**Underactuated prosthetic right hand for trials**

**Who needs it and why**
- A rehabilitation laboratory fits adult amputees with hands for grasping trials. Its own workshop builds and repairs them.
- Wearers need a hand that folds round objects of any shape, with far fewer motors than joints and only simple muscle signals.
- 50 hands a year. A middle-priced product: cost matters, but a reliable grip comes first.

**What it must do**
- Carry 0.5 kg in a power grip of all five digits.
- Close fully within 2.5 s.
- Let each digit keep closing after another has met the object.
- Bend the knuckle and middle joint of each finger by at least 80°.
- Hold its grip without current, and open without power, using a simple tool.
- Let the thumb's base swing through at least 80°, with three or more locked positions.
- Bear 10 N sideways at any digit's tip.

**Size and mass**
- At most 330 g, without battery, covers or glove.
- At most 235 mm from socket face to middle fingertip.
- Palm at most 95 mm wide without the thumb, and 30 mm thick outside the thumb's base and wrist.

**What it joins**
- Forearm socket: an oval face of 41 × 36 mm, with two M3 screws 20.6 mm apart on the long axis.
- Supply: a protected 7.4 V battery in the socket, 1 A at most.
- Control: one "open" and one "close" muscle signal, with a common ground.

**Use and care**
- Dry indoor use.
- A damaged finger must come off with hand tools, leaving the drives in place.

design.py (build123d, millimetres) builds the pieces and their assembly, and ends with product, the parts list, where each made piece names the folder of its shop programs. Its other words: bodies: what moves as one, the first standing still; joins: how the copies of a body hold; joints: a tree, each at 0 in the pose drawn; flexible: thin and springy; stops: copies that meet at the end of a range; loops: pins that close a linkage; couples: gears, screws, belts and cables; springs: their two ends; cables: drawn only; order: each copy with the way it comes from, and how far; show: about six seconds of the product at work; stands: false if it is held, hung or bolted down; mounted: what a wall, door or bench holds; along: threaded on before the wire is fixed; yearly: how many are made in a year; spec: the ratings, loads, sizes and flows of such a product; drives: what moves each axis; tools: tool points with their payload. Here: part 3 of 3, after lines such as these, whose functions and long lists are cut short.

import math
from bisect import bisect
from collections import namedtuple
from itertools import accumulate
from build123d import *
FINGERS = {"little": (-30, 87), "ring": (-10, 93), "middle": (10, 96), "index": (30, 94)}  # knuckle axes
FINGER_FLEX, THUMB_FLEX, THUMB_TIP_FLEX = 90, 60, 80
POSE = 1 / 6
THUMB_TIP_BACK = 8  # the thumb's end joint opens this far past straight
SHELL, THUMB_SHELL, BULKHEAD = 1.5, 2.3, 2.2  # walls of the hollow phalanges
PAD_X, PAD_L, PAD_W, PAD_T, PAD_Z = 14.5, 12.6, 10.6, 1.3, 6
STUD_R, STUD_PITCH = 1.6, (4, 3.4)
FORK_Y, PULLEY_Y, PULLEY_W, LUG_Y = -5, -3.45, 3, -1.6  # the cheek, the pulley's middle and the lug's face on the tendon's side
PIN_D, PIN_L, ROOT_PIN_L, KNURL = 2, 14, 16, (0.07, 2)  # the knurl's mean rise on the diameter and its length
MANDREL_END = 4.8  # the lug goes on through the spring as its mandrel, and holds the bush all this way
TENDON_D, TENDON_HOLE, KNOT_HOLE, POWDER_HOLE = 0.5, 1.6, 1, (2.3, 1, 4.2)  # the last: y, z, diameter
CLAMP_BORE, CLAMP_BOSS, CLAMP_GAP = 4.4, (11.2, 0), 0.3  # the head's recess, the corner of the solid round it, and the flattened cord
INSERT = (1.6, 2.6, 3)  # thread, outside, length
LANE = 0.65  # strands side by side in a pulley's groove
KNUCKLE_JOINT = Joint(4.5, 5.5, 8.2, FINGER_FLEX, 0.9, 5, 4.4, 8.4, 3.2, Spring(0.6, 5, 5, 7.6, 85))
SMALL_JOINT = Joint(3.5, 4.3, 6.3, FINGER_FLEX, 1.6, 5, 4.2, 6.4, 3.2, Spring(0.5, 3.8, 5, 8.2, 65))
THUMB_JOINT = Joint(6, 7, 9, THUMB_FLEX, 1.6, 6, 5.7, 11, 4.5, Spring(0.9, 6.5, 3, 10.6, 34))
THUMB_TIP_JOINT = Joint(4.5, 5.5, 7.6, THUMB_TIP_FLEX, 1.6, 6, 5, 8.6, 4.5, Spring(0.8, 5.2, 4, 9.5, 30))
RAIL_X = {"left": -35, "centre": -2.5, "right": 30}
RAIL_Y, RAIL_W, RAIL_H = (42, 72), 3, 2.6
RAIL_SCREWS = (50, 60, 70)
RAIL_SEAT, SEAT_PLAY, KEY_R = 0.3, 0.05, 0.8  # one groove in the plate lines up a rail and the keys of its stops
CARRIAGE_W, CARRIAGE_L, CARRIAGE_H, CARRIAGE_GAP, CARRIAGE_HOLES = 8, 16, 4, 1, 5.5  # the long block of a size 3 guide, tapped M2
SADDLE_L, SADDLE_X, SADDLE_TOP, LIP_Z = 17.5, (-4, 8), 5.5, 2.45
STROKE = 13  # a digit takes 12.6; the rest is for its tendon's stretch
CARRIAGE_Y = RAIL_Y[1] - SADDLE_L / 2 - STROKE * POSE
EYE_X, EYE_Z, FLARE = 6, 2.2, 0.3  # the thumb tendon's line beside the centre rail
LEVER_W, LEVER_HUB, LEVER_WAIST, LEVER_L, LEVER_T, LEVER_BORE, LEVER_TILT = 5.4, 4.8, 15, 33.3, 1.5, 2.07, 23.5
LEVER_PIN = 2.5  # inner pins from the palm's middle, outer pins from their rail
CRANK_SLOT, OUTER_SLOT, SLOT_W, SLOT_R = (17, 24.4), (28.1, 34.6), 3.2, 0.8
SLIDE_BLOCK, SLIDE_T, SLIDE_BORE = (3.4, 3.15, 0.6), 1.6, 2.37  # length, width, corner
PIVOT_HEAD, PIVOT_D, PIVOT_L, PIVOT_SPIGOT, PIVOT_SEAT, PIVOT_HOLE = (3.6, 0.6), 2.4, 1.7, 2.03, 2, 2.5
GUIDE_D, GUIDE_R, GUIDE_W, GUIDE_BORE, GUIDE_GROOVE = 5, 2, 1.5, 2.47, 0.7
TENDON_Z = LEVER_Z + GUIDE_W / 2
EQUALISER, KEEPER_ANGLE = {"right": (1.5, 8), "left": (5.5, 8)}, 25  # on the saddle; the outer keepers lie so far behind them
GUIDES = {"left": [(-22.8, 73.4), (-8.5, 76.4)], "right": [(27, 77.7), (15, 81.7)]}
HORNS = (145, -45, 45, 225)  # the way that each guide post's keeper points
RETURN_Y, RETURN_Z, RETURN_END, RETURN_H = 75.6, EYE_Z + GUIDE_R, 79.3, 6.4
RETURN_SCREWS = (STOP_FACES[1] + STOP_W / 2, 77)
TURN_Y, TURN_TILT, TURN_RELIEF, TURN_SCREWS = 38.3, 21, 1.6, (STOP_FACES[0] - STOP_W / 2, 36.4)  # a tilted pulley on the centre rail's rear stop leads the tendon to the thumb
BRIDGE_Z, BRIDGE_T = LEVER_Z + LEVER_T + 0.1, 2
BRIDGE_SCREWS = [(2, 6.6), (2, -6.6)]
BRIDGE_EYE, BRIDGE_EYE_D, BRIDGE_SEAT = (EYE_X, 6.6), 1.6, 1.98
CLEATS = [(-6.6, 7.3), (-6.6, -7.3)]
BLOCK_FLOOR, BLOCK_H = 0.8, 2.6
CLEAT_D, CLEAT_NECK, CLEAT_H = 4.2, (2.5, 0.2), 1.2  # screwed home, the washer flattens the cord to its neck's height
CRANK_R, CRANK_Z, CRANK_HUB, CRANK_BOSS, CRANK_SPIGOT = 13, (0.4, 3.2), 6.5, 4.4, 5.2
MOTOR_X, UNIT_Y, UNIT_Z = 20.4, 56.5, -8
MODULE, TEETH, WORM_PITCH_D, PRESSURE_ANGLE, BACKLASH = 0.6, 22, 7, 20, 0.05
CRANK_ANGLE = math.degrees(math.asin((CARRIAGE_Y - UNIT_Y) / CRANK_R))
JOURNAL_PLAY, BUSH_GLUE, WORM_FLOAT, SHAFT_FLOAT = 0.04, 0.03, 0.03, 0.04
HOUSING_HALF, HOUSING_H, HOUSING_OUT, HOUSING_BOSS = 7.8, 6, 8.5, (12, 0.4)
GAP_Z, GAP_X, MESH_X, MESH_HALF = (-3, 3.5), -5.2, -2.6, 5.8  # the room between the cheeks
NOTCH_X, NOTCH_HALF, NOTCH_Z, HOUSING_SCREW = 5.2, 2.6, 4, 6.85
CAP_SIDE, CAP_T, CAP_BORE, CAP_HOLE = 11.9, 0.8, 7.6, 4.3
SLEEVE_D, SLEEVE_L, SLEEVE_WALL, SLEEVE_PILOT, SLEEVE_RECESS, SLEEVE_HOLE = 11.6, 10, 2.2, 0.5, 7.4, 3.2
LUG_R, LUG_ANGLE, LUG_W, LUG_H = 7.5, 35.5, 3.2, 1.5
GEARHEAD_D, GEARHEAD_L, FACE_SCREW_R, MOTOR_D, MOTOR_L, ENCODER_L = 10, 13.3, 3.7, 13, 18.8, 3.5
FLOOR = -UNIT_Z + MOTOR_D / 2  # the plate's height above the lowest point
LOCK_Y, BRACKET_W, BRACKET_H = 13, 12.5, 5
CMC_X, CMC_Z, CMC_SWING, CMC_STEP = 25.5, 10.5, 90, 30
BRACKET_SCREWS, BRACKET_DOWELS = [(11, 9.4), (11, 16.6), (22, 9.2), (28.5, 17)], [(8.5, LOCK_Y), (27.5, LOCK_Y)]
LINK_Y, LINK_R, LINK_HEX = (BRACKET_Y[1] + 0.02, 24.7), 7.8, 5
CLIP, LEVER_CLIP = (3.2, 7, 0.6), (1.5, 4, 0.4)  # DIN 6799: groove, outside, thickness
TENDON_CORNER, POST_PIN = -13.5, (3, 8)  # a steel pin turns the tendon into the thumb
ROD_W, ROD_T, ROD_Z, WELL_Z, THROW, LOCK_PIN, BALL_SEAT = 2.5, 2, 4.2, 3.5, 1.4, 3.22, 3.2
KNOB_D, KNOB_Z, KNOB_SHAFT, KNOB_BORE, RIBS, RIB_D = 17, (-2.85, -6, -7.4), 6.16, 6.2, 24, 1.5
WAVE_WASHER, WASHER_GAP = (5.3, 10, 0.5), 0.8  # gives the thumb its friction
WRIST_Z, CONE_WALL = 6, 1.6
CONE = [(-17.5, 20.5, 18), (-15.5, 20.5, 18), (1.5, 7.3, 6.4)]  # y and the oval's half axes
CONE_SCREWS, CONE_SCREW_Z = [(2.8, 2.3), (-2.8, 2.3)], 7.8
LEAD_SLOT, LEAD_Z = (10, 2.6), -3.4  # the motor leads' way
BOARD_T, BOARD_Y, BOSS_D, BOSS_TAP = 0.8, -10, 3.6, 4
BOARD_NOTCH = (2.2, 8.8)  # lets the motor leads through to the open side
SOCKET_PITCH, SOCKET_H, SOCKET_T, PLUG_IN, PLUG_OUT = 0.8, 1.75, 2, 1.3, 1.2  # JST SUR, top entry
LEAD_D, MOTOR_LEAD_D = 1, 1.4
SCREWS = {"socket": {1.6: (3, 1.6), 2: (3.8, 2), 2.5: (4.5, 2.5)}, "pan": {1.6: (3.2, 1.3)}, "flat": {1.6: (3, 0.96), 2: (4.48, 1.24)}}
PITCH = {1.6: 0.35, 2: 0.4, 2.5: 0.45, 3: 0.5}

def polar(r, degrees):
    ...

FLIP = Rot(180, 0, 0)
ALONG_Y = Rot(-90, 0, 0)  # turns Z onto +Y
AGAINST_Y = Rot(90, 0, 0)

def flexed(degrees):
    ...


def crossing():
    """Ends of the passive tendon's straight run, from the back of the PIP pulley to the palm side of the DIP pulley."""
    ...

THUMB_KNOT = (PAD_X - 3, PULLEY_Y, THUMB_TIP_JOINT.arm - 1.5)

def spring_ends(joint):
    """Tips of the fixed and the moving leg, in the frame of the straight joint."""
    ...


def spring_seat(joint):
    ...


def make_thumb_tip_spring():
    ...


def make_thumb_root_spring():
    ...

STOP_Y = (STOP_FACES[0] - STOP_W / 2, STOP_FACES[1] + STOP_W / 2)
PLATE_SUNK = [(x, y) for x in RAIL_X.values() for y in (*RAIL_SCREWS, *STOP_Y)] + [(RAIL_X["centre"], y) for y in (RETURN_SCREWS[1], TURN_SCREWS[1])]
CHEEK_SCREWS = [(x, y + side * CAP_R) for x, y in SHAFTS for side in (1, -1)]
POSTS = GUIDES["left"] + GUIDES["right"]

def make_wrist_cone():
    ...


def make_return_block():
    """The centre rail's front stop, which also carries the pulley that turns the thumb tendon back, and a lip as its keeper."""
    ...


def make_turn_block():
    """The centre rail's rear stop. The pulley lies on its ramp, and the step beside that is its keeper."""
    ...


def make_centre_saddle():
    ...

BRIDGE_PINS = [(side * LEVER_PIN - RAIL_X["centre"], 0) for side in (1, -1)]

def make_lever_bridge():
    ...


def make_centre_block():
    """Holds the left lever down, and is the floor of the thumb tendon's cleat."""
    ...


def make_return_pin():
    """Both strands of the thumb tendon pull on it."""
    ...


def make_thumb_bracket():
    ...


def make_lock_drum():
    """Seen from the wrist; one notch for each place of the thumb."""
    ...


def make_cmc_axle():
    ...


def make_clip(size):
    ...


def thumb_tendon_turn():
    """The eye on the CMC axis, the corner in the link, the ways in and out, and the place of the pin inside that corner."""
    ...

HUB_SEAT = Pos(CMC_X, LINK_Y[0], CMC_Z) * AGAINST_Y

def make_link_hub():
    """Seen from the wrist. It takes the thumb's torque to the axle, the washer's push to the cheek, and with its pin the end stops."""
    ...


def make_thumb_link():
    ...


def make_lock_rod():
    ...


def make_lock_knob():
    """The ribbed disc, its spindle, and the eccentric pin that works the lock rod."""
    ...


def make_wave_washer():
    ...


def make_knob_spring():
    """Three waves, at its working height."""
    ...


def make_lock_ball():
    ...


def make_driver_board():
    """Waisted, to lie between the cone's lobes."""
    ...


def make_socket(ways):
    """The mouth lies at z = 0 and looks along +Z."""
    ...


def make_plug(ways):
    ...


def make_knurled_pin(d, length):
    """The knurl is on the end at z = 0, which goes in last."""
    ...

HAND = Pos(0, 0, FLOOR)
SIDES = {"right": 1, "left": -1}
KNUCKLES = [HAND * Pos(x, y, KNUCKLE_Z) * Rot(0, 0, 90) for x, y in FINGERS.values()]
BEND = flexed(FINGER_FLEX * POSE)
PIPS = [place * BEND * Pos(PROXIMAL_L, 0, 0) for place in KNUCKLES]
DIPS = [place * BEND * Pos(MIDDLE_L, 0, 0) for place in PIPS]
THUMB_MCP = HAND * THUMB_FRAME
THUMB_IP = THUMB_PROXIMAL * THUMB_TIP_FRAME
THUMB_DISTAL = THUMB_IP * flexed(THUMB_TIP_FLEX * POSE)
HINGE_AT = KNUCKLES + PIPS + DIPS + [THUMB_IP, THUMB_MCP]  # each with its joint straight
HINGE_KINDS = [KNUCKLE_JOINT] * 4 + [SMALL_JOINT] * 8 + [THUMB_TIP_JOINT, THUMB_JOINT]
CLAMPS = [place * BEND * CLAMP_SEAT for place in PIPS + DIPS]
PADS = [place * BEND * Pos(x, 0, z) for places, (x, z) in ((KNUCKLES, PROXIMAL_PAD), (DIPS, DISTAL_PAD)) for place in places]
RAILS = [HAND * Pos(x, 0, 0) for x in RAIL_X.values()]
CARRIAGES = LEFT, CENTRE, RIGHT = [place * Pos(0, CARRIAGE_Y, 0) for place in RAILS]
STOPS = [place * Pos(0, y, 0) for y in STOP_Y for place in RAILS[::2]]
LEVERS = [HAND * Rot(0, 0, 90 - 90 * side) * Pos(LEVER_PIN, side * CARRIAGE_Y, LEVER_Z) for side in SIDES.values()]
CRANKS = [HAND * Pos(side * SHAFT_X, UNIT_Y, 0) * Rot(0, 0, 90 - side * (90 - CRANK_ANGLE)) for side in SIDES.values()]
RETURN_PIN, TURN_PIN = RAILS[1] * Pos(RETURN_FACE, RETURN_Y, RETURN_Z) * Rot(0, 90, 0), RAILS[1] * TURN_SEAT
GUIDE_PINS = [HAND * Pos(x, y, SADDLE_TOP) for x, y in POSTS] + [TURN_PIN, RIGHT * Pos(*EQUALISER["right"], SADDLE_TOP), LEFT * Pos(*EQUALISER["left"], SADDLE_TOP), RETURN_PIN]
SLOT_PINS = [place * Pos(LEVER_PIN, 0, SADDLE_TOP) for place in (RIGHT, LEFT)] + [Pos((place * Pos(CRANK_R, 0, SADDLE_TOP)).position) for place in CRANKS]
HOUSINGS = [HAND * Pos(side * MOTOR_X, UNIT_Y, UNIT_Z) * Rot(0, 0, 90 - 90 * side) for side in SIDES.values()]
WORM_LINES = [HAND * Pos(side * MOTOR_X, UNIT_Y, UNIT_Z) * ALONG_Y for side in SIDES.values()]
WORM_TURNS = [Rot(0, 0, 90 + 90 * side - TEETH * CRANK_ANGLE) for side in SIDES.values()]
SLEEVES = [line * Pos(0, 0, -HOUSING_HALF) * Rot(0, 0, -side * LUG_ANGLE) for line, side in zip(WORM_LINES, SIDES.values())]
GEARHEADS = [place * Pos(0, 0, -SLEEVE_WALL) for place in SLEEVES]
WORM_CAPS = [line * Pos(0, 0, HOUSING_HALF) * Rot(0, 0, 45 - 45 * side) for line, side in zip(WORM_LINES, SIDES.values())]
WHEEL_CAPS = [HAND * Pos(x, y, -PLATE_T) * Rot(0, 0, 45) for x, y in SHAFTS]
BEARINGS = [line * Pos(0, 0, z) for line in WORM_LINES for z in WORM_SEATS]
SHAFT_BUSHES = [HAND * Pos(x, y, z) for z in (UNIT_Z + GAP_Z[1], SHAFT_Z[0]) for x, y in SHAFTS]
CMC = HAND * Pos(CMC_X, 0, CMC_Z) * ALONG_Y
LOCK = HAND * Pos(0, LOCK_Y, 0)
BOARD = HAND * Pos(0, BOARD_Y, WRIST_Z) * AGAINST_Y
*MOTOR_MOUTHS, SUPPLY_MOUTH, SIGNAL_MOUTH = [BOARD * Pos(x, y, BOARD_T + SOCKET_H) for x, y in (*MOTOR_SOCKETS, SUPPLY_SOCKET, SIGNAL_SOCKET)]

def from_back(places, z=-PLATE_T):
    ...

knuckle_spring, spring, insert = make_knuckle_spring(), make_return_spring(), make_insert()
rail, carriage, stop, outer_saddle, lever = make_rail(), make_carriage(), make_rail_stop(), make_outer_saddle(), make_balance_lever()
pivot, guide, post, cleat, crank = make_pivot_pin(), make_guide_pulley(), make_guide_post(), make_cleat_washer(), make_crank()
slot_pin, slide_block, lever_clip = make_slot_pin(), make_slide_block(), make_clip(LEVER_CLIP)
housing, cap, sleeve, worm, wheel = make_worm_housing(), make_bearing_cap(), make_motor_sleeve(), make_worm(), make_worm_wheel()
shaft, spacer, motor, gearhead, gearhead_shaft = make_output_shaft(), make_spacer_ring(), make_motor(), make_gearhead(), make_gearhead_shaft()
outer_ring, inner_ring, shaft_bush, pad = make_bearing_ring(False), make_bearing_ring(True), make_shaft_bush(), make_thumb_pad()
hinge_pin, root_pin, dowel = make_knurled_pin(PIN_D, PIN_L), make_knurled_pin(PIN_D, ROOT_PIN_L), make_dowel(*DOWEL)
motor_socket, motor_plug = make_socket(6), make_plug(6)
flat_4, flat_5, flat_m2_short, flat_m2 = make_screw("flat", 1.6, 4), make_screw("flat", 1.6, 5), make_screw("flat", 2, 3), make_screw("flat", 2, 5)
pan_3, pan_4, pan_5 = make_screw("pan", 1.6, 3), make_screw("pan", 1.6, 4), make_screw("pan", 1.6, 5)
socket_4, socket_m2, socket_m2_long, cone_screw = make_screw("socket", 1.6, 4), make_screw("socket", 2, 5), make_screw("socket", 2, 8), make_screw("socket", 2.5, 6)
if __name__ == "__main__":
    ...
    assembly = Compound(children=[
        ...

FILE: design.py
        THUMB_IP * spring_seat(THUMB_TIP_JOINT) * make_thumb_tip_spring(),  # Thumb tip spring-1
        THUMB_MCP * spring_seat(THUMB_JOINT) * make_thumb_root_spring(),  # Thumb root spring-1

        *[place * Pos(0, -ROOT_PIN_L / 2, 0) * ALONG_Y * root_pin for place in KNUCKLES + [THUMB_MCP, THUMB_IP]],  # Root pin
        *[place * Pos(0, -PIN_L / 2, 0) * ALONG_Y * hinge_pin for place in PIPS + DIPS],  # Hinge pin
        *[place * insert for place in CLAMPS],  # Clamp insert
        *[place * Pos(0, 0, CLAMP_GAP) * pan_3 for place in CLAMPS],  # Clamp screw
        *[place * Pos(0, 0, -RAIL_SEAT) * rail for place in RAILS],  # Rail
        *[place * Pos(0, 0, -RAIL_SEAT) * carriage for place in CARRIAGES],  # Carriage
        *[place * stop for place in STOPS],  # Rail stop
        RAILS[1] * make_turn_block(),  # Turn block-1
        RAILS[1] * make_return_block(),  # Return block-1
        *[place * flat_4 for place in from_back(PLATE_SUNK)],  # Rail screw
        *[place * outer_saddle for place in (RIGHT, LEFT)],  # Outer saddle
        CENTRE * make_centre_saddle(),  # Centre saddle-1
        *[place * Pos(0, side * CARRIAGE_HOLES / 2, SADDLE_TOP) * flat_m2_short for place in CARRIAGES for side in (1, -1)],  # Saddle screw
        CENTRE * Pos(0, 0, BRIDGE_Z) * make_lever_bridge(),  # Lever bridge-1
        *[CENTRE * Pos(x, y, SADDLE_TOP + 0.05) * dowel for x, y in BRIDGE_PINS],  # Lever pin
        *[CENTRE * Pos(x, y, BRIDGE_Z + BRIDGE_T) * flat_5 for x, y in BRIDGE_SCREWS],  # Bridge screw
        CENTRE * Pos(0, 0, BRIDGE_Z) * make_centre_block(),  # Centre block-1
        *[CENTRE * Pos(x, y, BRIDGE_Z + BLOCK_FLOOR) * cleat for x, y in CLEATS],  # Cleat washer
        *[CENTRE * Pos(x, y, BRIDGE_Z + BLOCK_FLOOR + CLEAT_H) * pan_5 for x, y in CLEATS],  # Cleat screw
        *[place * lever for place in LEVERS],  # Balance lever
        *[place * slot_pin for place in SLOT_PINS[:2]],  # Slot pin
        *[place * Pos(0, 0, (PIVOT_L - SLIDE_T) / 2) * slide_block for place in SLOT_PINS],  # Slide block
        *[place * Pos(0, 0, PIVOT_L + 0.05) * Rot(0, 0, 90) * lever_clip for place in SLOT_PINS],  # Lever clip
        *[HAND * Pos(x, y, 0) * Rot(0, 0, horn) * post for (x, y), horn in zip(POSTS, HORNS)],  # Guide post
        *[place * pivot for place in GUIDE_PINS[:-1]],  # Pivot pin
        RETURN_PIN * make_return_pin(),  # Return pin-1
        *[place * Pos(0, 0, PIVOT_L / 2) * guide for place in GUIDE_PINS],  # Guide pulley
        *[place * crank for place in CRANKS],  # Crank
        *[place * Pos(0, 0, CRANK_Z[1]) * flat_m2 for place in CRANKS],  # Crank screw
        *[place * housing for place in HOUSINGS],  # Worm housing
        *[place * Pos(HOUSING_SCREW, 0, NOTCH_Z) * FLIP * socket_4 for place in HOUSINGS],  # Housing screw
        *[HAND * Pos(x, y, 0) * pan_4 for x, y in CHEEK_SCREWS],  # Cheek screw
        *[place * cap for place in WORM_CAPS + WHEEL_CAPS],  # Bearing cap
        *[place * Pos(side * CAP_HOLE, side * CAP_HOLE, CAP_T) * pan_3 for place in WORM_CAPS for side in (1, -1)],  # Cap screw
        *[line * turn * worm for line, turn in zip(WORM_LINES, WORM_TURNS)],  # Worm
        *[place * Pos(0, 0, UNIT_Z) * wheel for place in CRANKS],  # Worm wheel
        *[place * shaft for place in CRANKS],  # Output shaft
        *[place * Pos(0, 0, UNIT_Z + GAP_Z[0] + SHAFT_FLOAT) * spacer for place in CRANKS],  # Spacer ring
        *[place * shaft_bush for place in SHAFT_BUSHES],  # Shaft bush
        *[place * outer_ring for place in BEARINGS],  # Bearing outer ring
        *[place * inner_ring for place in BEARINGS],  # Bearing inner ring
        *[place * sleeve for place in SLEEVES],  # Motor sleeve
        *[place * Pos(side * LUG_R, 0, -LUG_H) * FLIP * socket_4 for place in SLEEVES for side in (1, -1)],  # Sleeve screw
        *[place * Pos(0, side * FACE_SCREW_R, 0) * flat_4 for place in SLEEVES for side in (1, -1)],  # Gearhead screw
        *[place * gearhead for place in GEARHEADS],  # Gearhead
        *[place * motor for place in GEARHEADS],  # Motor
        *[line * Pos(0, 0, -HOUSING_HALF - SLEEVE_WALL) * turn * gearhead_shaft for line, turn in zip(WORM_LINES, WORM_TURNS)],  # Gearhead shaft
        HAND * make_thumb_bracket(),  # Thumb bracket-1
        *[place * flat_m2 for place in from_back(BRACKET_SCREWS)],  # Bracket screw
        CMC * make_cmc_axle(),  # CMC axle-1
        HAND * Pos(CMC_X, LOCK_Y, CMC_Z) * AGAINST_Y * make_lock_drum(),  # Lock drum-1
        CMC * Pos(0, 0, LINK_Y[1] + 0.05) * make_clip(CLIP),  # Axle clip-1
        HAND * make_thumb_link(),  # Thumb link-1
        HAND * HUB_SEAT * make_link_hub(),  # Link hub-1
        CMC * Pos(0, 0, LINK_Y[1] - WASHER_GAP) * make_wave_washer(),  # Wave washer-1
        HAND * thumb_tendon_turn()[-1].location * Pos(0, 0, POST_PIN[1] / 2) * FLIP * make_knurled_pin(*POST_PIN),  # Tendon pin-1
        LOCK * make_lock_knob(),  # Lock knob-1
        LOCK * Pos(0, 0, KNOB_Z[0]) * make_knob_spring(),  # Knob spring-1
        LOCK * Pos(THROW, 0, ROD_Z) * make_lock_rod(),  # Lock rod-1
        LOCK * Pos(THROW, 0, ROD_Z + ROD_T + 0.03) * make_lock_ball(),  # Lock ball-1
        HAND * make_wrist_cone(),  # Wrist cone-1
        *[HAND * Pos(x, y, CONE_SCREW_Z) * cone_screw for x, y in CONE_SCREWS],  # Cone screw
        BOARD * make_driver_board(),  # Driver board-1
        BOARD * Pos(0, 0, BOARD_T) * socket_4,  # Board screw-1
        *[place * motor_socket for place in MOTOR_MOUTHS],  # Motor socket
        *[place * motor_plug for place in MOTOR_MOUTHS],  # Motor plug
        SUPPLY_MOUTH * make_socket(4),  # Supply socket-1
        SUPPLY_MOUTH * make_plug(4),  # Supply plug-1
        SIGNAL_MOUTH * make_socket(3),  # Signal socket-1
        SIGNAL_MOUTH * make_plug(3),  # Signal plug-1
    ])


# ---------------------------------------------------------------- the product


def copies(name, *numbers):
    return [f"{name}-{n}" for n in numbers]


def xyz(v):
    return [round(c, 3) for c in v]


def at(place, *point):
    return xyz((place * Pos(*point) if point else place).position)


def way(place, *direction):
    return xyz((place * Pos(*direction)).position - place.position)


def put(names, direction, travel):
    return {"put": names, "from": direction, "travel": travel}


def made(name, material, finish):
    return {name: {"folder": name.lower().replace(" ", "_"), "material": material, "finish": finish}}


def thread(d, start, end, male=False):
    return {"male": male, "d": d, "pitch": PITCH[d], "from": list(start), "to": list(end)}


def knurled_pin(d, length):
    return {"bought": f"knurled pin {d} x {length}, straight knurl at one end, stainless 420, hardened", "material": "hardened stainless steel 420, 52 HRC", "finish": "stainless steel",
            "grams": round(0.006 * d * d * length, 2)}


def small_flat_screw(length):
    return {"bought": f"countersunk screw DIN 965 M1.6x{length} A2", "material": "stainless steel 304", "finish": "stainless steel",
            "threads": [thread(1.6, (0, 0, -SCREWS["flat"][1.6][1]), (0, 0, -length), True)]}


UP, DOWN, FORE, AFT = [0, 0, 1], [0, 0, -1], [0, 1, 0], [0, -1, 0]
SILVER, SLATE, ALLOY, GREEN, GREY = "#a3a4a7 paint", "#8d93a3 paint", "aluminium", "#86c25a plastic", "#b0b0b0 plastic"
GEAR_MOTOR = "DC gear motor 7.4 V 2.5 W, 13 mm, 13500 rpm, 1.8 mNm at 0.43 A, planetary gearbox 131:1, with encoder"
GUIDE = "miniature linear guide size 3, rail 30 long"
WORM_BEARING = "angular contact ball bearing 4 x 9 x 2.5, 25 degrees"
SPRING_WIRE = "stainless spring steel 301"

# Bars of stainless 303 are cold-drawn, strip of 301 is full hard, the crank's 42CrMo4 comes quenched and tempered.
# Every spring is stress-relieved for 30 minutes at 350 C after winding.
# Every screw is set with low-strength threadlocker. Bushes, pins and slots are greased with a synthetic PTFE gear grease, friction 0.10 at most.
# The worms run in a lithium EP gear grease, friction 0.10; it has no PTFE or MoS2, as they lock only above 0.08.

Hinge = namedtuple("Hinge", "name behind lug front phalanx pulley pin bush spring")
HINGES = [Hinge(*row) for row in (
    *[(f"{f} MCP", "palm", f"Knuckle bracket-{k}", f"{f} proximal", f"Proximal phalanx-{k}", f"Knuckle pulley-{k}", f"Root pin-{k}", f"Joint bush-{k}", f"Knuckle spring-{k}")
      for k, f in enumerate(FINGERS, 1)],
    *[(f"{f} PIP", f"{f} proximal", f"Proximal phalanx-{k}", f"{f} middle", f"Middle phalanx-{k}", f"Joint pulley-{k}", f"Hinge pin-{k}", f"Joint bush-{k + 4}", f"Return spring-{k}")
      for k, f in enumerate(FINGERS, 1)],
    *[(f"{f} DIP", f"{f} middle", f"Middle phalanx-{k}", f"{f} distal", f"Distal phalanx-{k}", f"Tip pulley-{k}", f"Hinge pin-{k + 4}", f"Joint bush-{k + 8}", f"Return spring-{k + 4}")
      for k, f in enumerate(FINGERS, 1)],
    ("thumb IP", "thumb proximal", "Thumb proximal phalanx-1", "thumb distal", "Thumb distal phalanx-1", "Thumb tip pulley-1", "Root pin-6", "Thumb bush-1", "Thumb tip spring-1"),
    ("thumb MCP", "thumb base", "Thumb link-1", "thumb proximal", "Thumb proximal phalanx-1", "Thumb root pulley-1", "Root pin-5", "Thumb bush-2", "Thumb root spring-1"))]
CLAMPED = HINGES[4:12]
PADDED = HINGES[:4] + HINGES[8:12]
PULLED_BY = ["left slide", "left slide", "right slide", "right slide"] * 2 + [f"{f} PIP" for f in FINGERS] + ["centre slide"] * 2
SLIDE_RANGE = [-STROKE * POSE, STROKE * (1 - POSE)]
CRANK_RANGE = [CRANK_ANGLE - math.degrees(math.asin((CARRIAGE_Y - travel - UNIT_Y) / CRANK_R)) for travel in SLIDE_RANGE]
SADDLES = {"right": "Outer saddle-1", "left": "Outer saddle-2", "centre": "Centre saddle-1"}
SLIDE_STOPS = {"left": ("Rail stop-3", "Rail stop-1"), "centre": ("Return block-1", "Turn block-1"), "right": ("Rail stop-4", "Rail stop-2")}
BLOCKS = [(side, body, slot) for body, slot in (("carriage", OUTER_SLOT), ("crank", CRANK_SLOT)) for side in SIDES]  # the lever, what carries the pin, the slot


def block_range(place, slot):
    along = abs(place.position.X) - LEVER_PIN
    return [slot[0] + SLIDE_BLOCK[0] / 2 - along, slot[1] - SLIDE_BLOCK[0] / 2 - along]


bodies = {
    "palm": ["Palm plate-1"],
    "right carriage": ["Carriage-3", "Outer saddle-1", "Guide pulley-6", "Pivot pin-6", "Slot pin-1", *copies("Saddle screw", 5, 6)],
    "left carriage": ["Carriage-1", "Outer saddle-2", "Guide pulley-7", "Pivot pin-7", "Slot pin-2", *copies("Saddle screw", 1, 2)],
    "centre carriage": ["Carriage-2", "Centre saddle-1", "Lever bridge-1", "Centre block-1", *copies("Saddle screw", 3, 4),
                        *[f"{name}-{n}" for name in ("Lever pin", "Bridge screw", "Cleat washer", "Cleat screw") for n in (1, 2)]],
    "lock knob": ["Lock knob-1", "Lock ball-1", "Knob spring-1"],
    "lock rod": ["Lock rod-1"],
    "thumb base": ["Thumb link-1", "CMC axle-1", "Lock drum-1", "Axle clip-1", "Wave washer-1", "Link hub-1", "Tendon pin-1"],
    "thumb distal": ["Thumb pad-1"],
}
for k, side in enumerate(SIDES, 1):
    bodies[f"{side} lever"] = [f"Balance lever-{k}"]
    bodies[f"{side} worm"] = [f"Worm-{k}", f"Gearhead shaft-{k}", *copies("Bearing inner ring", 2 * k - 1, 2 * k)]
    bodies[f"{side} crank"] = [f"{name}-{k}" for name in ("Crank", "Crank screw", "Output shaft", "Worm wheel", "Spacer ring")]
for k, (side, body, _) in enumerate(BLOCKS, 1):
    bodies[f"{side} {body}"] += [f"Lever clip-{k}"]
    bodies[f"{side} {body} block"] = [f"Slide block-{k}"]
# Every pulley runs free on its pin, and each spring has a leg in both links; each is listed with one body
for hinge in HINGES:
    bodies.setdefault(hinge.behind, []).extend([hinge.bush, hinge.spring])
    bodies.setdefault(hinge.front, []).extend([hinge.phalanx, hinge.pulley, hinge.pin])
for k, hinge in enumerate(CLAMPED, 1):
    bodies[hinge.front] += [f"Clamp insert-{k}", f"Clamp screw-{k}"]
for k, hinge in enumerate(PADDED, 1):
    bodies[hinge.front] += [f"Finger pad-{k}"]

joints = [
    *[{"name": f"{side} crank", "type": "hinge", "on": "palm", "moves": f"{side} crank", "at": at(place), "axis": [0, 0, -sign], "range": CRANK_RANGE} for (side, sign), place in zip(SIDES.items(), CRANKS)],
    *[{"name": f"{side} worm", "type": "hinge", "on": "palm", "moves": f"{side} worm", "at": at(place), "axis": FORE} for side, place in zip(SIDES, WORM_LINES)],
    *[{"name": f"{side} slide", "type": "slide", "on": "palm", "moves": f"{side} carriage", "at": at(place, 0, 0, RAIL_H / 2), "axis": AFT, "range": SLIDE_RANGE} for side, place in zip(RAIL_X, CARRIAGES)],
    *[{"name": f"{side} lever", "type": "hinge", "on": "centre carriage", "moves": f"{side} lever", "at": at(place), "axis": UP, "range": [-LEVER_TILT, LEVER_TILT]} for side, place in zip(SIDES, LEVERS)],
    *[{"name": f"{side} {body} block", "type": "slide", "on": f"{side} lever", "moves": f"{side} {body} block", "at": at(place, 0, 0, PIVOT_L / 2), "axis": [SIDES[side], 0, 0], "range": block_range(place, slot)}
      for (side, body, slot), place in zip(BLOCKS, SLOT_PINS)],
    {"name": "lock knob", "type": "hinge", "on": "palm", "moves": "lock knob", "at": at(LOCK), "axis": UP, "range": [0, 180], "holds_by": ["Knob spring-1", "Palm plate-1"]},
    {"name": "lock rod", "type": "slide", "on": "palm", "moves": "lock rod", "at": at(LOCK, CMC_X / 2, 0, ROD_Z + ROD_T / 2), "axis": [-1, 0, 0], "range": [0, 2 * THROW]},
    {"name": "thumb CMC", "type": "hinge", "on": "palm", "moves": "thumb base", "at": at(CMC, 0, 0, LOCK_Y), "axis": AFT, "range": [0, CMC_SWING],
     "after": {"lock knob": 180}, "holds_by": ["Link hub-1", "Thumb bracket-1"]},
    *[{"name": hinge.name, "type": "hinge", "on": hinge.behind, "moves": hinge.front, "at": at(place), "axis": way(place, 0, -1, 0), "range": [-joint.flex * POSE, joint.flex * (1 - POSE)]}
      for hinge, place, joint in sorted(zip(HINGES, HINGE_AT, HINGE_KINDS), key=lambda row: row[0].name == "thumb IP")],
]


def hinge_steps(k):
    """Spring, bush and pulley go onto the lug, the next phalanx slides over them, and the pin is pressed through."""
    hinge, place, joint = HINGES[k - 1], HINGE_AT[k - 1], HINGE_KINDS[k - 1]
    over_mandrel = [way(place, 0, 8, 0)] if joint is KNUCKLE_JOINT else [way(place, 0, MANDREL_END - joint.lug, 0), way(place, 18, 0, 0)]
    clamp = [on_bench(hinge.front, hinge.phalanx, *[put([f"{piece}-{k - 4}"], way(CLAMPS[k - 5], 0, 0, 1), 8) for piece in ("Clamp insert", "Clamp screw")])] if hinge in CLAMPED else []
    return [*clamp, {"put": [hinge.spring], "path": over_mandrel}, put([hinge.bush], way(place, 0, -1, 0), 12), put([hinge.pulley], way(place, 0, -1, 0), 12),
            put([f"@{hinge.front}" if clamp else hinge.phalanx], way(place * flexed(joint.flex * POSE), 1, 0, 0), 25), put([hinge.pin], way(place, 0, -1, 0), 22)]


def finger_steps(k):
    name = list(FINGERS)[k - 1] + " finger"
    return [{"group": name, "steps": [{"put": [f"Knuckle bracket-{k}"]}, *hinge_steps(k), *hinge_steps(k + 4), *hinge_steps(k + 8),
                                     *[put([f"Finger pad-{n}"], way(PADS[n - 1], 0, 0, 1), 8) for n in (k, k + 4)]]},
            put([f"@{name}"], DOWN, 30), put(copies("Knuckle screw", 2 * k - 1, 2 * k), DOWN, 14)]


def pulley_steps(k, pin=None):
    up = way(GUIDE_PINS[k - 1], 0, 0, 1)
    return [put([f"Guide pulley-{k}"], up, 6), put([pin or f"Pivot pin-{k}"], up, 9)]


def on_bench(name, first, *steps):
    """Pins and inserts are pressed in on the bench, where their seat can be backed."""
    return {"group": name, "steps": [{"put": [first]}, *steps]}


def in_groove(names, side, *ys):
    """Stood in its groove, and screwed from the back."""
    return [put(names, UP, 12), put(copies("Rail screw", *[PLATE_SUNK.index((RAIL_X[side], y)) + 1 for y in ys]), DOWN, 12)]


def drive_steps(k):
    side, pair = list(SIDES)[k - 1], (2 * k - 1, 2 * k)
    bearing = lambda n: [f"Bearing outer ring-{n}", f"Bearing inner ring-{n}"]
    return [
        {"group": f"{side} motor", "steps": [{"put": [f"Gearhead-{k}", f"Motor-{k}", f"Gearhead shaft-{k}"]}, put([f"Motor sleeve-{k}"], FORE, 15), put(copies("Gearhead screw", *pair), FORE, 10)]},
        {"group": f"{side} drive", "steps": [
            {"put": [f"Worm housing-{k}"]}, put([f"Worm-{k}"], FORE, 20), put(bearing(pair[0]), AFT, 8), put(bearing(pair[1]), FORE, 8),
            put([f"Bearing cap-{k}"], FORE, 5), put(copies("Cap screw", *pair), FORE, 8),
            put([f"Shaft bush-{k + 2}"], UP, 15), put([f"Spacer ring-{k}"], UP, 12),
            put([f"Worm wheel-{k}"], [-SIDES[side], 0, 0], 18), put([f"Output shaft-{k}"], UP, 16), put([f"Shaft bush-{k}"], UP, 10),
            put([f"@{side} motor"], AFT, 12), *[{"put": [f"Sleeve screw-{n}"], "path": [[0, -5, 0], way(SLEEVES[k - 1], out, 0, 0)]} for n, out in zip(pair, (10, -10))],
            put([f"Bearing cap-{k + 2}"], UP, 8)]},
        put([f"@{side} drive"], DOWN, 20), put([f"Housing screw-{k}"], DOWN, 16), put(copies("Cheek screw", *pair), UP, 10),
        put([f"Crank-{k}"], UP, 12), put([f"Crank screw-{k}"], UP, 10)]


# A coupling tendon is hung in its keyhole before the hinges are pinned; the motor leads go in with the cone; the driven tendons last.
# With the carriages at their front stops and the digits straight, each tendon is drawn taut and clamped; it is reset there when it has bedded in.
order = [
    {"put": ["Palm plate-1"]},
    {"put": ["Palm rim-1"], "path": [[0, 0, -3.6], [0, 8, 0], [0, 0, -30]]},
    put(copies("Knuckle dowel", *range(1, 9)), DOWN, 12), put([*copies("Bracket dowel", 1, 2), "Return dowel-1"], UP, 8),
    put(copies("Guide post", 1, 2, 3, 4), UP, 12), *[step for k in (1, 2, 3, 4) for step in pulley_steps(k)],
    put(copies("Rim screw", *range(1, 7)), DOWN, 12),
    put(["Thumb bracket-1"], UP, 20), put(copies("Bracket screw", 1, 2, 3, 4), DOWN, 12),
    on_bench("return block", "Return block-1", *pulley_steps(8, "Return pin-1")), *in_groove(["@return block"], "centre", *RETURN_SCREWS),
    *[step for k, side in enumerate(RAIL_X, 1) for step in in_groove([f"Rail-{k}", f"Carriage-{k}"], side, *RAIL_SCREWS)],
    *[step for side in SIDES for stop, y in zip(SLIDE_STOPS[side], STOP_Y[::-1]) for step in in_groove([stop], side, y)],
    on_bench("turn block", "Turn block-1", *pulley_steps(5)), *in_groove(["@turn block"], "centre", *TURN_SCREWS),
    *drive_steps(1), *drive_steps(2),
    *[step for k, side in enumerate(SIDES, 1) for step in (on_bench(f"{side} saddle", SADDLES[side], put([f"Slot pin-{k}"], UP, 8), *pulley_steps(k + 5)), put([f"@{side} saddle"], UP, 12))],
    put([SADDLES["centre"]], UP, 12), put(copies("Saddle screw", *range(1, 7)), UP, 10),
    put(copies("Slide block", 1, 2, 3, 4), UP, 8), put(["Balance lever-1"], UP, 10), put(["Balance lever-2"], UP, 10), put(copies("Lever clip", 1, 2, 3, 4), AFT, 6),
    {"group": "bridge", "steps": [{"put": ["Lever bridge-1"]}, put(copies("Lever pin", 1, 2), DOWN, 8)]},
    put(["@bridge"], UP, 10), put(copies("Bridge screw", 1, 2), UP, 10),
    put(["Centre block-1"], UP, 10), put(copies("Cleat washer", 1, 2), UP, 8), put(copies("Cleat screw", 1, 2), UP, 10),
    *[step for k in (1, 2, 3, 4) for step in finger_steps(k)],
    put(["Knob spring-1"], DOWN, 12), put(["Lock knob-1"], DOWN, 20), put(["Lock rod-1"], UP, 20), put(["Lock ball-1"], UP, 10),
    put(["Lock drum-1"], [1, 0, 0], 20),
    {"group": "thumb", "steps": [{"put": ["Thumb link-1"]}, put(["Link hub-1"], AFT, 8), put(["Tendon pin-1"], xyz(thumb_tendon_turn()[-1].z_dir), 20),
                                 *hinge_steps(14), *hinge_steps(13), put(["Thumb pad-1"], way(THUMB_DISTAL, 0, 0, 1), 8)]},
    {"put": ["@thumb"], "path": [[0, 1.8, 0], [0, 0, 40]]},
    put(["CMC axle-1"], AFT, 35), {"put": ["Wave washer-1"], "path": [[0, 8.2, 0], [-12, 0, 0]]}, put(["Axle clip-1"], [-1, 0, 0], 12),
    {"group": "board", "steps": [{"put": ["Driver board-1"]}, put([*copies("Motor socket", 1, 2), "Supply socket-1", "Signal socket-1"], AFT, 5)]},
    put(["Wrist cone-1"], AFT, 20), put(copies("Cone screw", 1, 2), UP, 25),
    put(["@board"], AFT, 20), put(["Board screw-1"], AFT, 20), put([*copies("Motor plug", 1, 2), "Supply plug-1", "Signal plug-1"], AFT, 12),
]


def on(body, place, point, direction):
    return [body, at(place, *point), way(place, *direction)]


def round_pulley(body, place, r, stations):
    """Points of a tendon on a joint's pulley, clockwise; a station is an angle from the phalanx's line and a lane."""
    return [on(body, place, (polar(r, a)[0], PULLEY_Y + lane, polar(r, a)[1]), (polar(1, a - 90)[0], 0, polar(1, a - 90)[1])) for a, lane in stations]


def wrap(k, lane_in, lane_out, start=90):
    """A full turn round the pulley of hinge k, which keeps the tendon's arm the same at every angle."""
    hinge, place, joint = HINGES[k - 1], HINGE_AT[k - 1], HINGE_KINDS[k - 1]
    return (round_pulley(hinge.behind, place, joint.arm, [(start, lane_in), (0, lane_in), (-80, (lane_in + lane_out) / 2)])
            + round_pulley(hinge.front, place * flexed(joint.flex * POSE), joint.arm, [(170, lane_out), (90, lane_out)]))


def in_clamp(k):
    """A tendon's end, three quarters round the clamp screw ahead of hinge k and pinched under its head."""
    front, clamp, r = HINGES[k - 1].front, CLAMPS[k - 5], (INSERT[0] + TENDON_D) / 2
    return (round_pulley(front, HINGE_AT[k - 1] * BEND, SMALL_JOINT.arm, [(75, 0)]) + [on(front, clamp, (-1.5, -r, 2 * CLAMP_GAP), (0.3, 0, -1))]
            + [on(front, clamp, (*polar(r, a), CLAMP_GAP / 2), (*polar(1, a + 90), 0)) for a in (-90, 0, 90, 180)])


def through_finger(k):
    """The driven tendon, from the knuckle to its clamp on the middle phalanx."""
    return wrap(k, -LANE, 0) + wrap(k + 4, -LANE, 0) + in_clamp(k + 4)


def backward(points):
    return [[body, point, [-c for c in direction]] for body, point, direction in reversed(points)]


def pair_tendon(side, outer, inner, turns):
    """One tendon serves two fingers, and runs round the equaliser on their carriage; turns: + where it bends left at a guide."""
    carriage, hand = f"{side} carriage", SIDES[side]
    centre = Vector(RAIL_X[side], CARRIAGE_Y) + Vector(EQUALISER[side])
    wheels = [(carriage, centre, -hand * GUIDE_R)] + [("palm", Vector(guide), turn * GUIDE_R) for guide, turn in zip(GUIDES[side], turns)]
    lying = lambda body, c, r, heading: on(body, HAND, (c.X + polar(r, heading - 90)[0], c.Y + polar(r, heading - 90)[1], TENDON_Z), (*polar(1, heading), 0))
    points = [lying(*wheels[0], -90), lying(*wheels[0], 90 + 90 * hand)]
    for a, b in zip(wheels, wheels[1:]):
        run = b[1] - a[1]
        heading = math.degrees(math.atan2(run.Y, run.X) - math.asin((b[2] - a[2]) / run.length))
        points += [lying(*a, heading), lying(*b, heading)]
    return backward(through_finger(outer)) + points + [lying(*wheels[-1], 90)] + through_finger(inner)


def coupling_tendon(k):
    """Hung by a knot in the proximal phalanx, it crosses the middle one and bends the end joint as far as the middle joint."""
    hinge, (start, _, angle) = HINGES[k + 3], crossing()
    return ([on(hinge.behind, PIPS[k - 1], (x, PULLEY_Y + LANE, -SMALL_JOINT.arm), (1, 0, 0)) for x in (-SMALL_JOINT.shoulder - BULKHEAD - 0.5, 0)]
            + [on(hinge.front, PIPS[k - 1] * BEND, start, (polar(1, angle)[0], 0, polar(1, angle)[1]))] + wrap(k + 8, LANE, 0, 90 + angle) + in_clamp(k + 8))


def thumb_tendon():
    """From a figure of eight round the centre carriage's cleats to the return pulley, back along the rail to the tilted pulley, and across the CMC axis into the thumb."""
    eye, corner, way_in, way_out, _ = thumb_tendon_turn()
    (x, y), top, r = BRIDGE_EYE, BRIDGE_Z + BRIDGE_T + TENDON_D, (CLEAT_NECK[0] + TENDON_D) / 2
    tilted = TURN_PIN * Pos(0, 0, PIVOT_L / 2)
    to_eye = Plane(tilted).to_local_coords(HAND.position + eye)
    leave = math.degrees(math.atan2(to_eye.Y, to_eye.X) + math.asin(GUIDE_R / to_eye.length))
    return ([on("centre carriage", CENTRE * Pos(*cleat, BRIDGE_Z + BLOCK_FLOOR), (*polar(r, a), CLEAT_NECK[1] / 2), (*polar(1, a + turn), 0))
             for cleat, turn, angles in ((CLEATS[1], 90, (180, 270, 10)), (CLEATS[0], -90, (190, 90))) for a in angles]
            + [on("centre carriage", CENTRE, *point) for point in (
                ((-2, y + 1.9, top), (1, 0, 0.2)), ((x - 1.6, y + 0.3, top), (1, -0.3, 0)), ((x, y - 0.2, BRIDGE_Z + 0.7), DOWN), ((x, y + 1.6, SADDLE_TOP + 0.7), FORE))]
            + [on("palm", RAILS[1], *point) for point in (
                ((EYE_X, RETURN_Y + 0.2, RETURN_Z + GUIDE_R), (0, 1, -0.1)), ((EYE_X, RETURN_Y + GUIDE_R, RETURN_Z), DOWN), ((EYE_X, RETURN_Y, RETURN_Z - GUIDE_R), AFT))]
            + [on("palm", tilted, (*polar(GUIDE_R, heading - 90), 0), (*polar(1, heading), 0)) for heading in (-90, leave)]
            + [on("thumb base", HAND, point, direction) for point, direction in ((eye, way_in), (corner - way_in * 1.5, way_in), (corner + way_out * 1.5, way_out))]
            + wrap(14, -LANE, 0) + wrap(13, -LANE, 0, 90 + THUMB_TIP_BACK - 1.5) + [on("thumb distal", THUMB_DISTAL, THUMB_KNOT, (1, 0, -0.13))])

def motor_lead(k):
    """Through the cone's slot and the board's notch, and back in a loop to its plug on the open side."""
    side, plug = list(SIDES.values())[k - 1], MOTOR_MOUTHS[k - 1]
    rear, lane, low = UNIT_Y - HOUSING_HALF - SLEEVE_WALL - GEARHEAD_L - MOTOR_L - ENCODER_L, BOARD_NOTCH[0] / 2, WRIST_Z - BOARD_NOTCH[1] - 1.3
    return [on("palm", HAND, (side * x, y, z), (side * u, v, w)) for (x, y, z), (u, v, w) in (
        ((MOTOR_X - 3, rear, UNIT_Z + 2), AFT), ((12.5, 6.8, -4.2), (-1, -0.15, 0.3)), ((6.8, 5.8, -3.4), (-1, -0.35, 0.1)), ((2.8, 1.5, LEAD_Z), (-0.4, -1, 0)),
        ((lane, -6, LEAD_Z), (0, -1, -0.1)), ((lane, BOARD_Y - 3, low), (0, -1, -0.1)), ((3, CONE[0][0] + 1, low + 1.4), (1, 0, 1)))] + [on("palm", plug, (0, 0, PLUG_OUT), DOWN)]


def loose_lead(mouth, points):
    return [on("palm", mouth, (0, 0, PLUG_OUT), UP)] + [on("palm", HAND, (x, y, mouth.position.Z - FLOOR), (*polar(1, heading), 0)) for x, y, heading in points]


# Supply: 7.4 V, 1 A at most, from the protected two-cell battery and main switch in the forearm socket, through the blue lead to J1 and fuse F1.
#   7.4 V: DRV8410, each bridge limited to 0.44 A; right motor on J3, left motor on J4, by one six-core lead each.
#   3.3 V, 30 mA, from regulator U3: ATtiny1616 and the two motor encoders, which share the motors' leads.
# Signals: the green lead on J2 brings the open and close signals of the two muscle electrodes, and their ground.
# Both leads are clamped in the socket, which is bolted to the cone; the motors' leads are laced to the cone's chin, each in a heat-shrink sleeve through its slot; no lead crosses a joint.
# Stop: the socket's main switch cuts the supply; the worms lock, so no brake is needed. Without power, a spanner on each worm's nose winds the hand open.
cables = [
    *[{"d": TENDON_D, "finish": "light grey plastic", "through": points} for points in
      (pair_tendon("right", 4, 3, (1, -1)), pair_tendon("left", 1, 2, (-1, 1)), *[coupling_tendon(k) for k in (1, 2, 3, 4)], thumb_tendon())],
    *[{"d": MOTOR_LEAD_D, "finish": "black plastic", "through": motor_lead(k)} for k in (1, 2)],
    {"d": LEAD_D, "finish": "#1f4e8c plastic", "through": loose_lead(SUPPLY_MOUTH, [(-4.6, -20.2, -92), (-3.2, -26.3, -60), (1, -30.9, -35), (13.1, -36.2, -35), (16.5, -42.1, -90), (14, -48.9, -122), (8.4, -55.3, -135)])},
    {"d": LEAD_D, "finish": "#8fb83c plastic", "through": loose_lead(SIGNAL_MOUTH, [(-2.6, -22.5, -90), (-0.5, -31.7, -68), (2.7, -39.1, -82), (1.1, -44.2, -125), (-4.1, -48.3, -150)])},
]

product = {
    "name": "Underactuated prosthetic hand",
    "yearly": 50,
    "pieces": {
        **made("Palm plate", "aluminium 7075-T6", "#2a68b0 anodised aluminium"),
        **made("Palm rim", "PA12", SLATE), **made("Wrist cone", "aluminium 6061-T6", "#8d93a3 anodised aluminium"),
        **made("Proximal phalanx", "PA12", SILVER), **made("Middle phalanx", "PA12", SILVER), **made("Distal phalanx", "PA12", SILVER),
        **made("Thumb proximal phalanx", "PA12", SILVER), **made("Thumb distal phalanx", "PA12", SILVER), **made("Thumb link", "PA12", SILVER),
        **made("Thumb pad", "silicone", "#b4c6dc plastic"),
        "Finger pad": {"folder": "thumb_pad", "material": "silicone", "finish": "#b4c6dc plastic"},
        **made("Knuckle bracket", "aluminium 7075-T6", ALLOY), **made("Link hub", "stainless steel 303", "stainless steel"),
        **made("Knuckle pulley", "acetal (POM)", GREEN), **made("Joint pulley", "acetal (POM)", GREY), **made("Thumb root pulley", "acetal (POM)", GREY),
        "Tip pulley": {"folder": "joint_pulley", "material": "acetal (POM)", "finish": GREEN},
        "Thumb tip pulley": {"folder": "knuckle_pulley", "material": "acetal (POM)", "finish": "#1f4e7c plastic"},
        **made("Joint bush", "phosphor bronze", "bronze"), **made("Thumb bush", "phosphor bronze", "bronze"),
        **made("Knuckle spring", SPRING_WIRE, "stainless steel"), **made("Return spring", SPRING_WIRE, "stainless steel"),
        **made("Thumb tip spring", SPRING_WIRE, "stainless steel"), **made("Thumb root spring", SPRING_WIRE, "stainless steel"),
        **made("Rail stop", "aluminium 7075-T6", ALLOY), **made("Return block", "aluminium 7075-T6", ALLOY), **made("Turn block", "aluminium 7075-T6", ALLOY),
        **made("Outer saddle", "aluminium 7075-T6", ALLOY), **made("Centre saddle", "aluminium 7075-T6", ALLOY), **made("Lever bridge", "aluminium 7075-T6", ALLOY),
        **made("Centre block", "brass C360", "brass"), **made("Cleat washer", "aluminium 7075-T6", "#86c25a anodised aluminium"),
        **made("Balance lever", "stainless spring steel 301", "stainless steel"), **made("Pivot pin", "stainless steel 303", "stainless steel"),
        **made("Return pin", "stainless steel 303", "stainless steel"), **made("Slot pin", "stainless steel 303", "stainless steel"), **made("Slide block", "phosphor bronze", "bronze"),
        **made("Guide pulley", "phosphor bronze", "nickel"), **made("Guide post", "aluminium 7075-T6", ALLOY), **made("Crank", "alloy steel 42CrMo4", "nickel"),
        **made("Worm housing", "aluminium 7075-T6", ALLOY), **made("Bearing cap", "stainless spring steel 301", "stainless steel"), **made("Motor sleeve", "aluminium 7075-T6", ALLOY),
        **made("Worm", "alloy steel 42CrMo4", "copper"), **made("Worm wheel", "case-hardening steel 16MnCr5", "#70767f phosphated steel"), **made("Shaft bush", "phosphor bronze", "nickel"),
        **made("Output shaft", "alloy steel 42CrMo4", "brass"), **made("Spacer ring", "stainless steel 303", "stainless steel"),
        **made("Thumb bracket", "aluminium 7075-T6", ALLOY), **made("CMC axle", "stainless steel 303", "stainless steel"), **made("Lock drum", "brass C360", "brass"),
        **made("Lock knob", "brass C360", "brass"), **made("Lock ball", "brass C360", "brass"), **made("Lock rod", "stainless steel 304", "stainless steel"),
        **made("Driver board", "FR4", "#1f4e7c plastic"),
        "Motor": {"bought": GEAR_MOTOR, "material": "steel", "finish": "nickel", "grams": 14.5},
        "Gearhead": {"bought": GEAR_MOTOR, "material": "steel", "finish": "stainless steel", "grams": 8,
                     "threads": [thread(1.6, (0, side * FACE_SCREW_R, 0), (0, side * FACE_SCREW_R, -2.5)) for side in (1, -1)]},
        "Gearhead shaft": {"bought": GEAR_MOTOR, "material": "steel", "finish": "stainless steel", "grams": 0.4},
        "Rail": {"bought": GUIDE, "material": "stainless steel", "finish": "stainless steel", "grams": 1.6, "threads": [thread(1.6, (0, y, 0), (0, y, RAIL_H)) for y in RAIL_SCREWS]},
        "Carriage": {"bought": GUIDE, "material": "stainless steel", "finish": "stainless steel", "grams": 1.6,
                     "threads": [thread(2, (0, side * CARRIAGE_HOLES / 2, CARRIAGE_H), (0, side * CARRIAGE_HOLES / 2, RAIL_H + 0.05)) for side in (1, -1)]},
        **{name: {"bought": WORM_BEARING, "material": "steel", "finish": "stainless steel", "grams": 0.3} for name in ("Bearing outer ring", "Bearing inner ring")},
        "Hinge pin": knurled_pin(PIN_D, PIN_L), "Root pin": knurled_pin(PIN_D, ROOT_PIN_L), "Tendon pin": knurled_pin(*POST_PIN),
        "Knob spring": {"bought": "wave spring washer 8 x 14 x 0.15, for 8 mm shaft, 12 N at 0.85 high", "material": "spring steel", "finish": "bright steel", "grams": 0.12, "flexible": True},
        **{name: {"bought": bought, "finish": "stainless steel"} for name, bought in {
            "Lever pin": "ISO2338 2x4", "Knuckle dowel": "ISO2338 2x4", "Bracket dowel": "ISO2338 2x4", "Return dowel": "ISO2338 2x4", "Rim screw": "ISO4762 M2x5", "Knuckle screw": "ISO4762 M2x8",
            "Cone screw": "ISO4762 M2.5x6", "Housing screw": "ISO4762 M1.6x4", "Sleeve screw": "ISO4762 M1.6x4", "Board screw": "ISO4762 M1.6x4",
            "Crank screw": "ISO10642 M2x5", "Bracket screw": "ISO10642 M2x5", "Saddle screw": "ISO10642 M2x3",
            "Cheek screw": "ISO7045 M1.6x4", "Cleat screw": "ISO7045 M1.6x5", "Cap screw": "ISO7045 M1.6x3", "Clamp screw": "ISO7045 M1.6x3",
            "Wave washer": "DIN137 M5", "Axle clip": "DIN6799 3.2", "Lever clip": "DIN6799 1.5"}.items()},
        "Clamp insert": {"bought": "INSERT M1.6x3", "finish": "brass"},
        "Rail screw": small_flat_screw(4), "Gearhead screw": small_flat_screw(4), "Bridge screw": small_flat_screw(5),
        **{f"{use} {part}": {"bought": f"JST SUR {part}, {ways} ways, 0.5 A a contact", "material": "PA6", "finish": "#e8e4d8 plastic", "grams": 0.05}
           for use, ways in (("Motor", 6), ("Supply", 4), ("Signal", 3)) for part in ("socket", "plug")},
    },
    "bodies": bodies,
    "joins": [
        *[join for hinge in HINGES for join in ([hinge.bush, hinge.lug, "press"], [hinge.pin, hinge.phalanx, "press"])],
        *[[f"Clamp insert-{k}", hinge.phalanx, "press"] for k, hinge in enumerate(CLAMPED, 1)],
        *[[f"Finger pad-{k}", hinge.phalanx, "snap"] for k, hinge in enumerate(PADDED, 1)],
        *[[pin, "Palm plate-1", "press"] for pin in (*copies("Guide post", 1, 2, 3, 4), *copies("Knuckle dowel", *range(1, 9)), *copies("Bracket dowel", 1, 2), "Return dowel-1")],
        *[[f"Pivot pin-{k}", seat, "press"] for k, seat in enumerate([*copies("Guide post", 1, 2, 3, 4), "Turn block-1", *copies("Outer saddle", 1, 2)], 1)],
        ["Return pin-1", "Return block-1", "press"],
        *[[f"Slot pin-{k}", f"Outer saddle-{k}", "press"] for k in (1, 2)],
        *[[f"Lever clip-{k}", pin, "snap"] for k, pin in enumerate([*copies("Slot pin", 1, 2), *copies("Crank", 1, 2)], 1)],
        *[[f"Lever pin-{k}", "Lever bridge-1", "press"] for k in (1, 2)],
        ["Link hub-1", "Thumb link-1", "glue"], ["Tendon pin-1", "Thumb link-1", "press"], ["Lock ball-1", "Lock knob-1", "press"], ["Thumb pad-1", "Thumb distal phalanx-1", "snap"],
        ["Axle clip-1", "CMC axle-1", "snap"],
        *[[bush, f"Worm housing-{k}", "glue"] for k in (1, 2) for bush in copies("Shaft bush", k, k + 2)],
        # The plugs hold by their friction locks and pull out by hand
        *[join for use, k in (("Motor", 1), ("Motor", 2), ("Supply", 1), ("Signal", 1)) for join in ([f"{use} socket-{k}", "Driver board-1", "solder"], [f"{use} plug-{k}", f"{use} socket-{k}", "press"])],
    ],
    "joints": joints,
    "stops": [
        *[{"joint": f"{side} slide", "at": end, "between": [SADDLES[side], piece]} for side, pieces in SLIDE_STOPS.items() for end, piece in zip(SLIDE_RANGE, pieces)],
        *[{"joint": "thumb CMC", "at": end, "between": ["Link hub-1", "Thumb bracket-1"]} for end in (0, CMC_SWING)],
        *[{"joint": hinge.name, "at": -joint.flex * POSE, "between": [hinge.phalanx, hinge.lug]} for hinge, joint in zip(HINGES, HINGE_KINDS)],
        *[{"joint": hinge.name, "at": FINGER_FLEX * (1 - POSE), "between": [hinge.phalanx, hinge.lug]} for hinge in HINGES[:len(FINGERS)]],
    ],
    "loops": [
        *[{"between": [f"{side} {body} block", f"{side} {body}"], "at": at(place, 0, 0, PIVOT_L / 2), "axis": UP} for (side, body, _), place in zip(BLOCKS, SLOT_PINS)],
        {"type": "slot", "between": ["lock rod", "lock knob"], "at": at(LOCK, THROW, 0, ROD_Z + ROD_T / 2), "axis": UP, "along": FORE},
    ],
    "couples": [
        *[{"follows": f"{side} worm", "drive": f"{side} crank", "ratio": TEETH, "between": [f"Worm-{k}", f"Worm wheel-{k}"]} for k, side in enumerate(SIDES, 1)],
        # A tendon fixes only the sum of its joints' turns; the springs share it out until a digit meets the object. Here they close evenly
        *[{"follows": hinge.name, "drive": drive, "ratio": 1 if "DIP" in hinge.name else joint.flex / STROKE, "cable": True} for hinge, drive, joint in zip(HINGES, PULLED_BY, HINGE_KINDS)],
    ],
    "springs": [{"copy": hinge.spring, "from": [hinge.behind, at(place, *spring_ends(joint)[0])], "to": [hinge.front, at(place, *spring_ends(joint)[1])]}
                for hinge, place, joint in zip(HINGES, HINGE_AT, HINGE_KINDS)],
    "cables": cables,
    # 1.8 mN m x 131 x 0.73 in the gearhead x 22 x 0.44 in the worm, less 0.1 N m in bushes and bearings; the peak is that of the bridge's current limit.
    # The rating is a short-time one, for the 2 s of a closing; the worm then holds the grip without current.
    "drives": [{"joint": f"{side} crank", "by": [f"Motor-{k}", f"Gearhead shaft-{k}"], "rated": 1.55, "peak": 1.6, "speed": 28} for k, side in enumerate(SIDES, 1)],
    # The payload is that of a power grip, which all five digits share; one fingertip alone presses with about 2 N. It is listed on one finger
    "tools": [{"on": "Finger pad-7", "at": at(PADS[6], STUD_PITCH[0], 0, PAD_T + STUD_R), "payload_kg": 0.5}],
    "order": order,
    "show": [
        {"move": {"right crank": 32, "left crank": 32}, "seconds": 1.3},
        {"move": {"right crank": -10, "left crank": -10, "lock knob": 180}, "seconds": 1.6},
        {"move": {"thumb CMC": 2 * CMC_STEP}, "seconds": 0.8},
        {"move": {"lock knob": 0}, "seconds": 0.5},
        {"move": {"right crank": 20.5, "left crank": 20.5}, "seconds": 1.3},
        {"move": {"right crank": 0, "left crank": 0}, "seconds": 0.8},
    ],
    "stands": False,
    "mounted": ["Wrist cone-1"],
    "spec": {"grams": 282, "volts": 7.4, "watts": 7, "loads": [{"joint": f"{side} crank", "newton_metres": 1.6} for side in SIDES]},
}
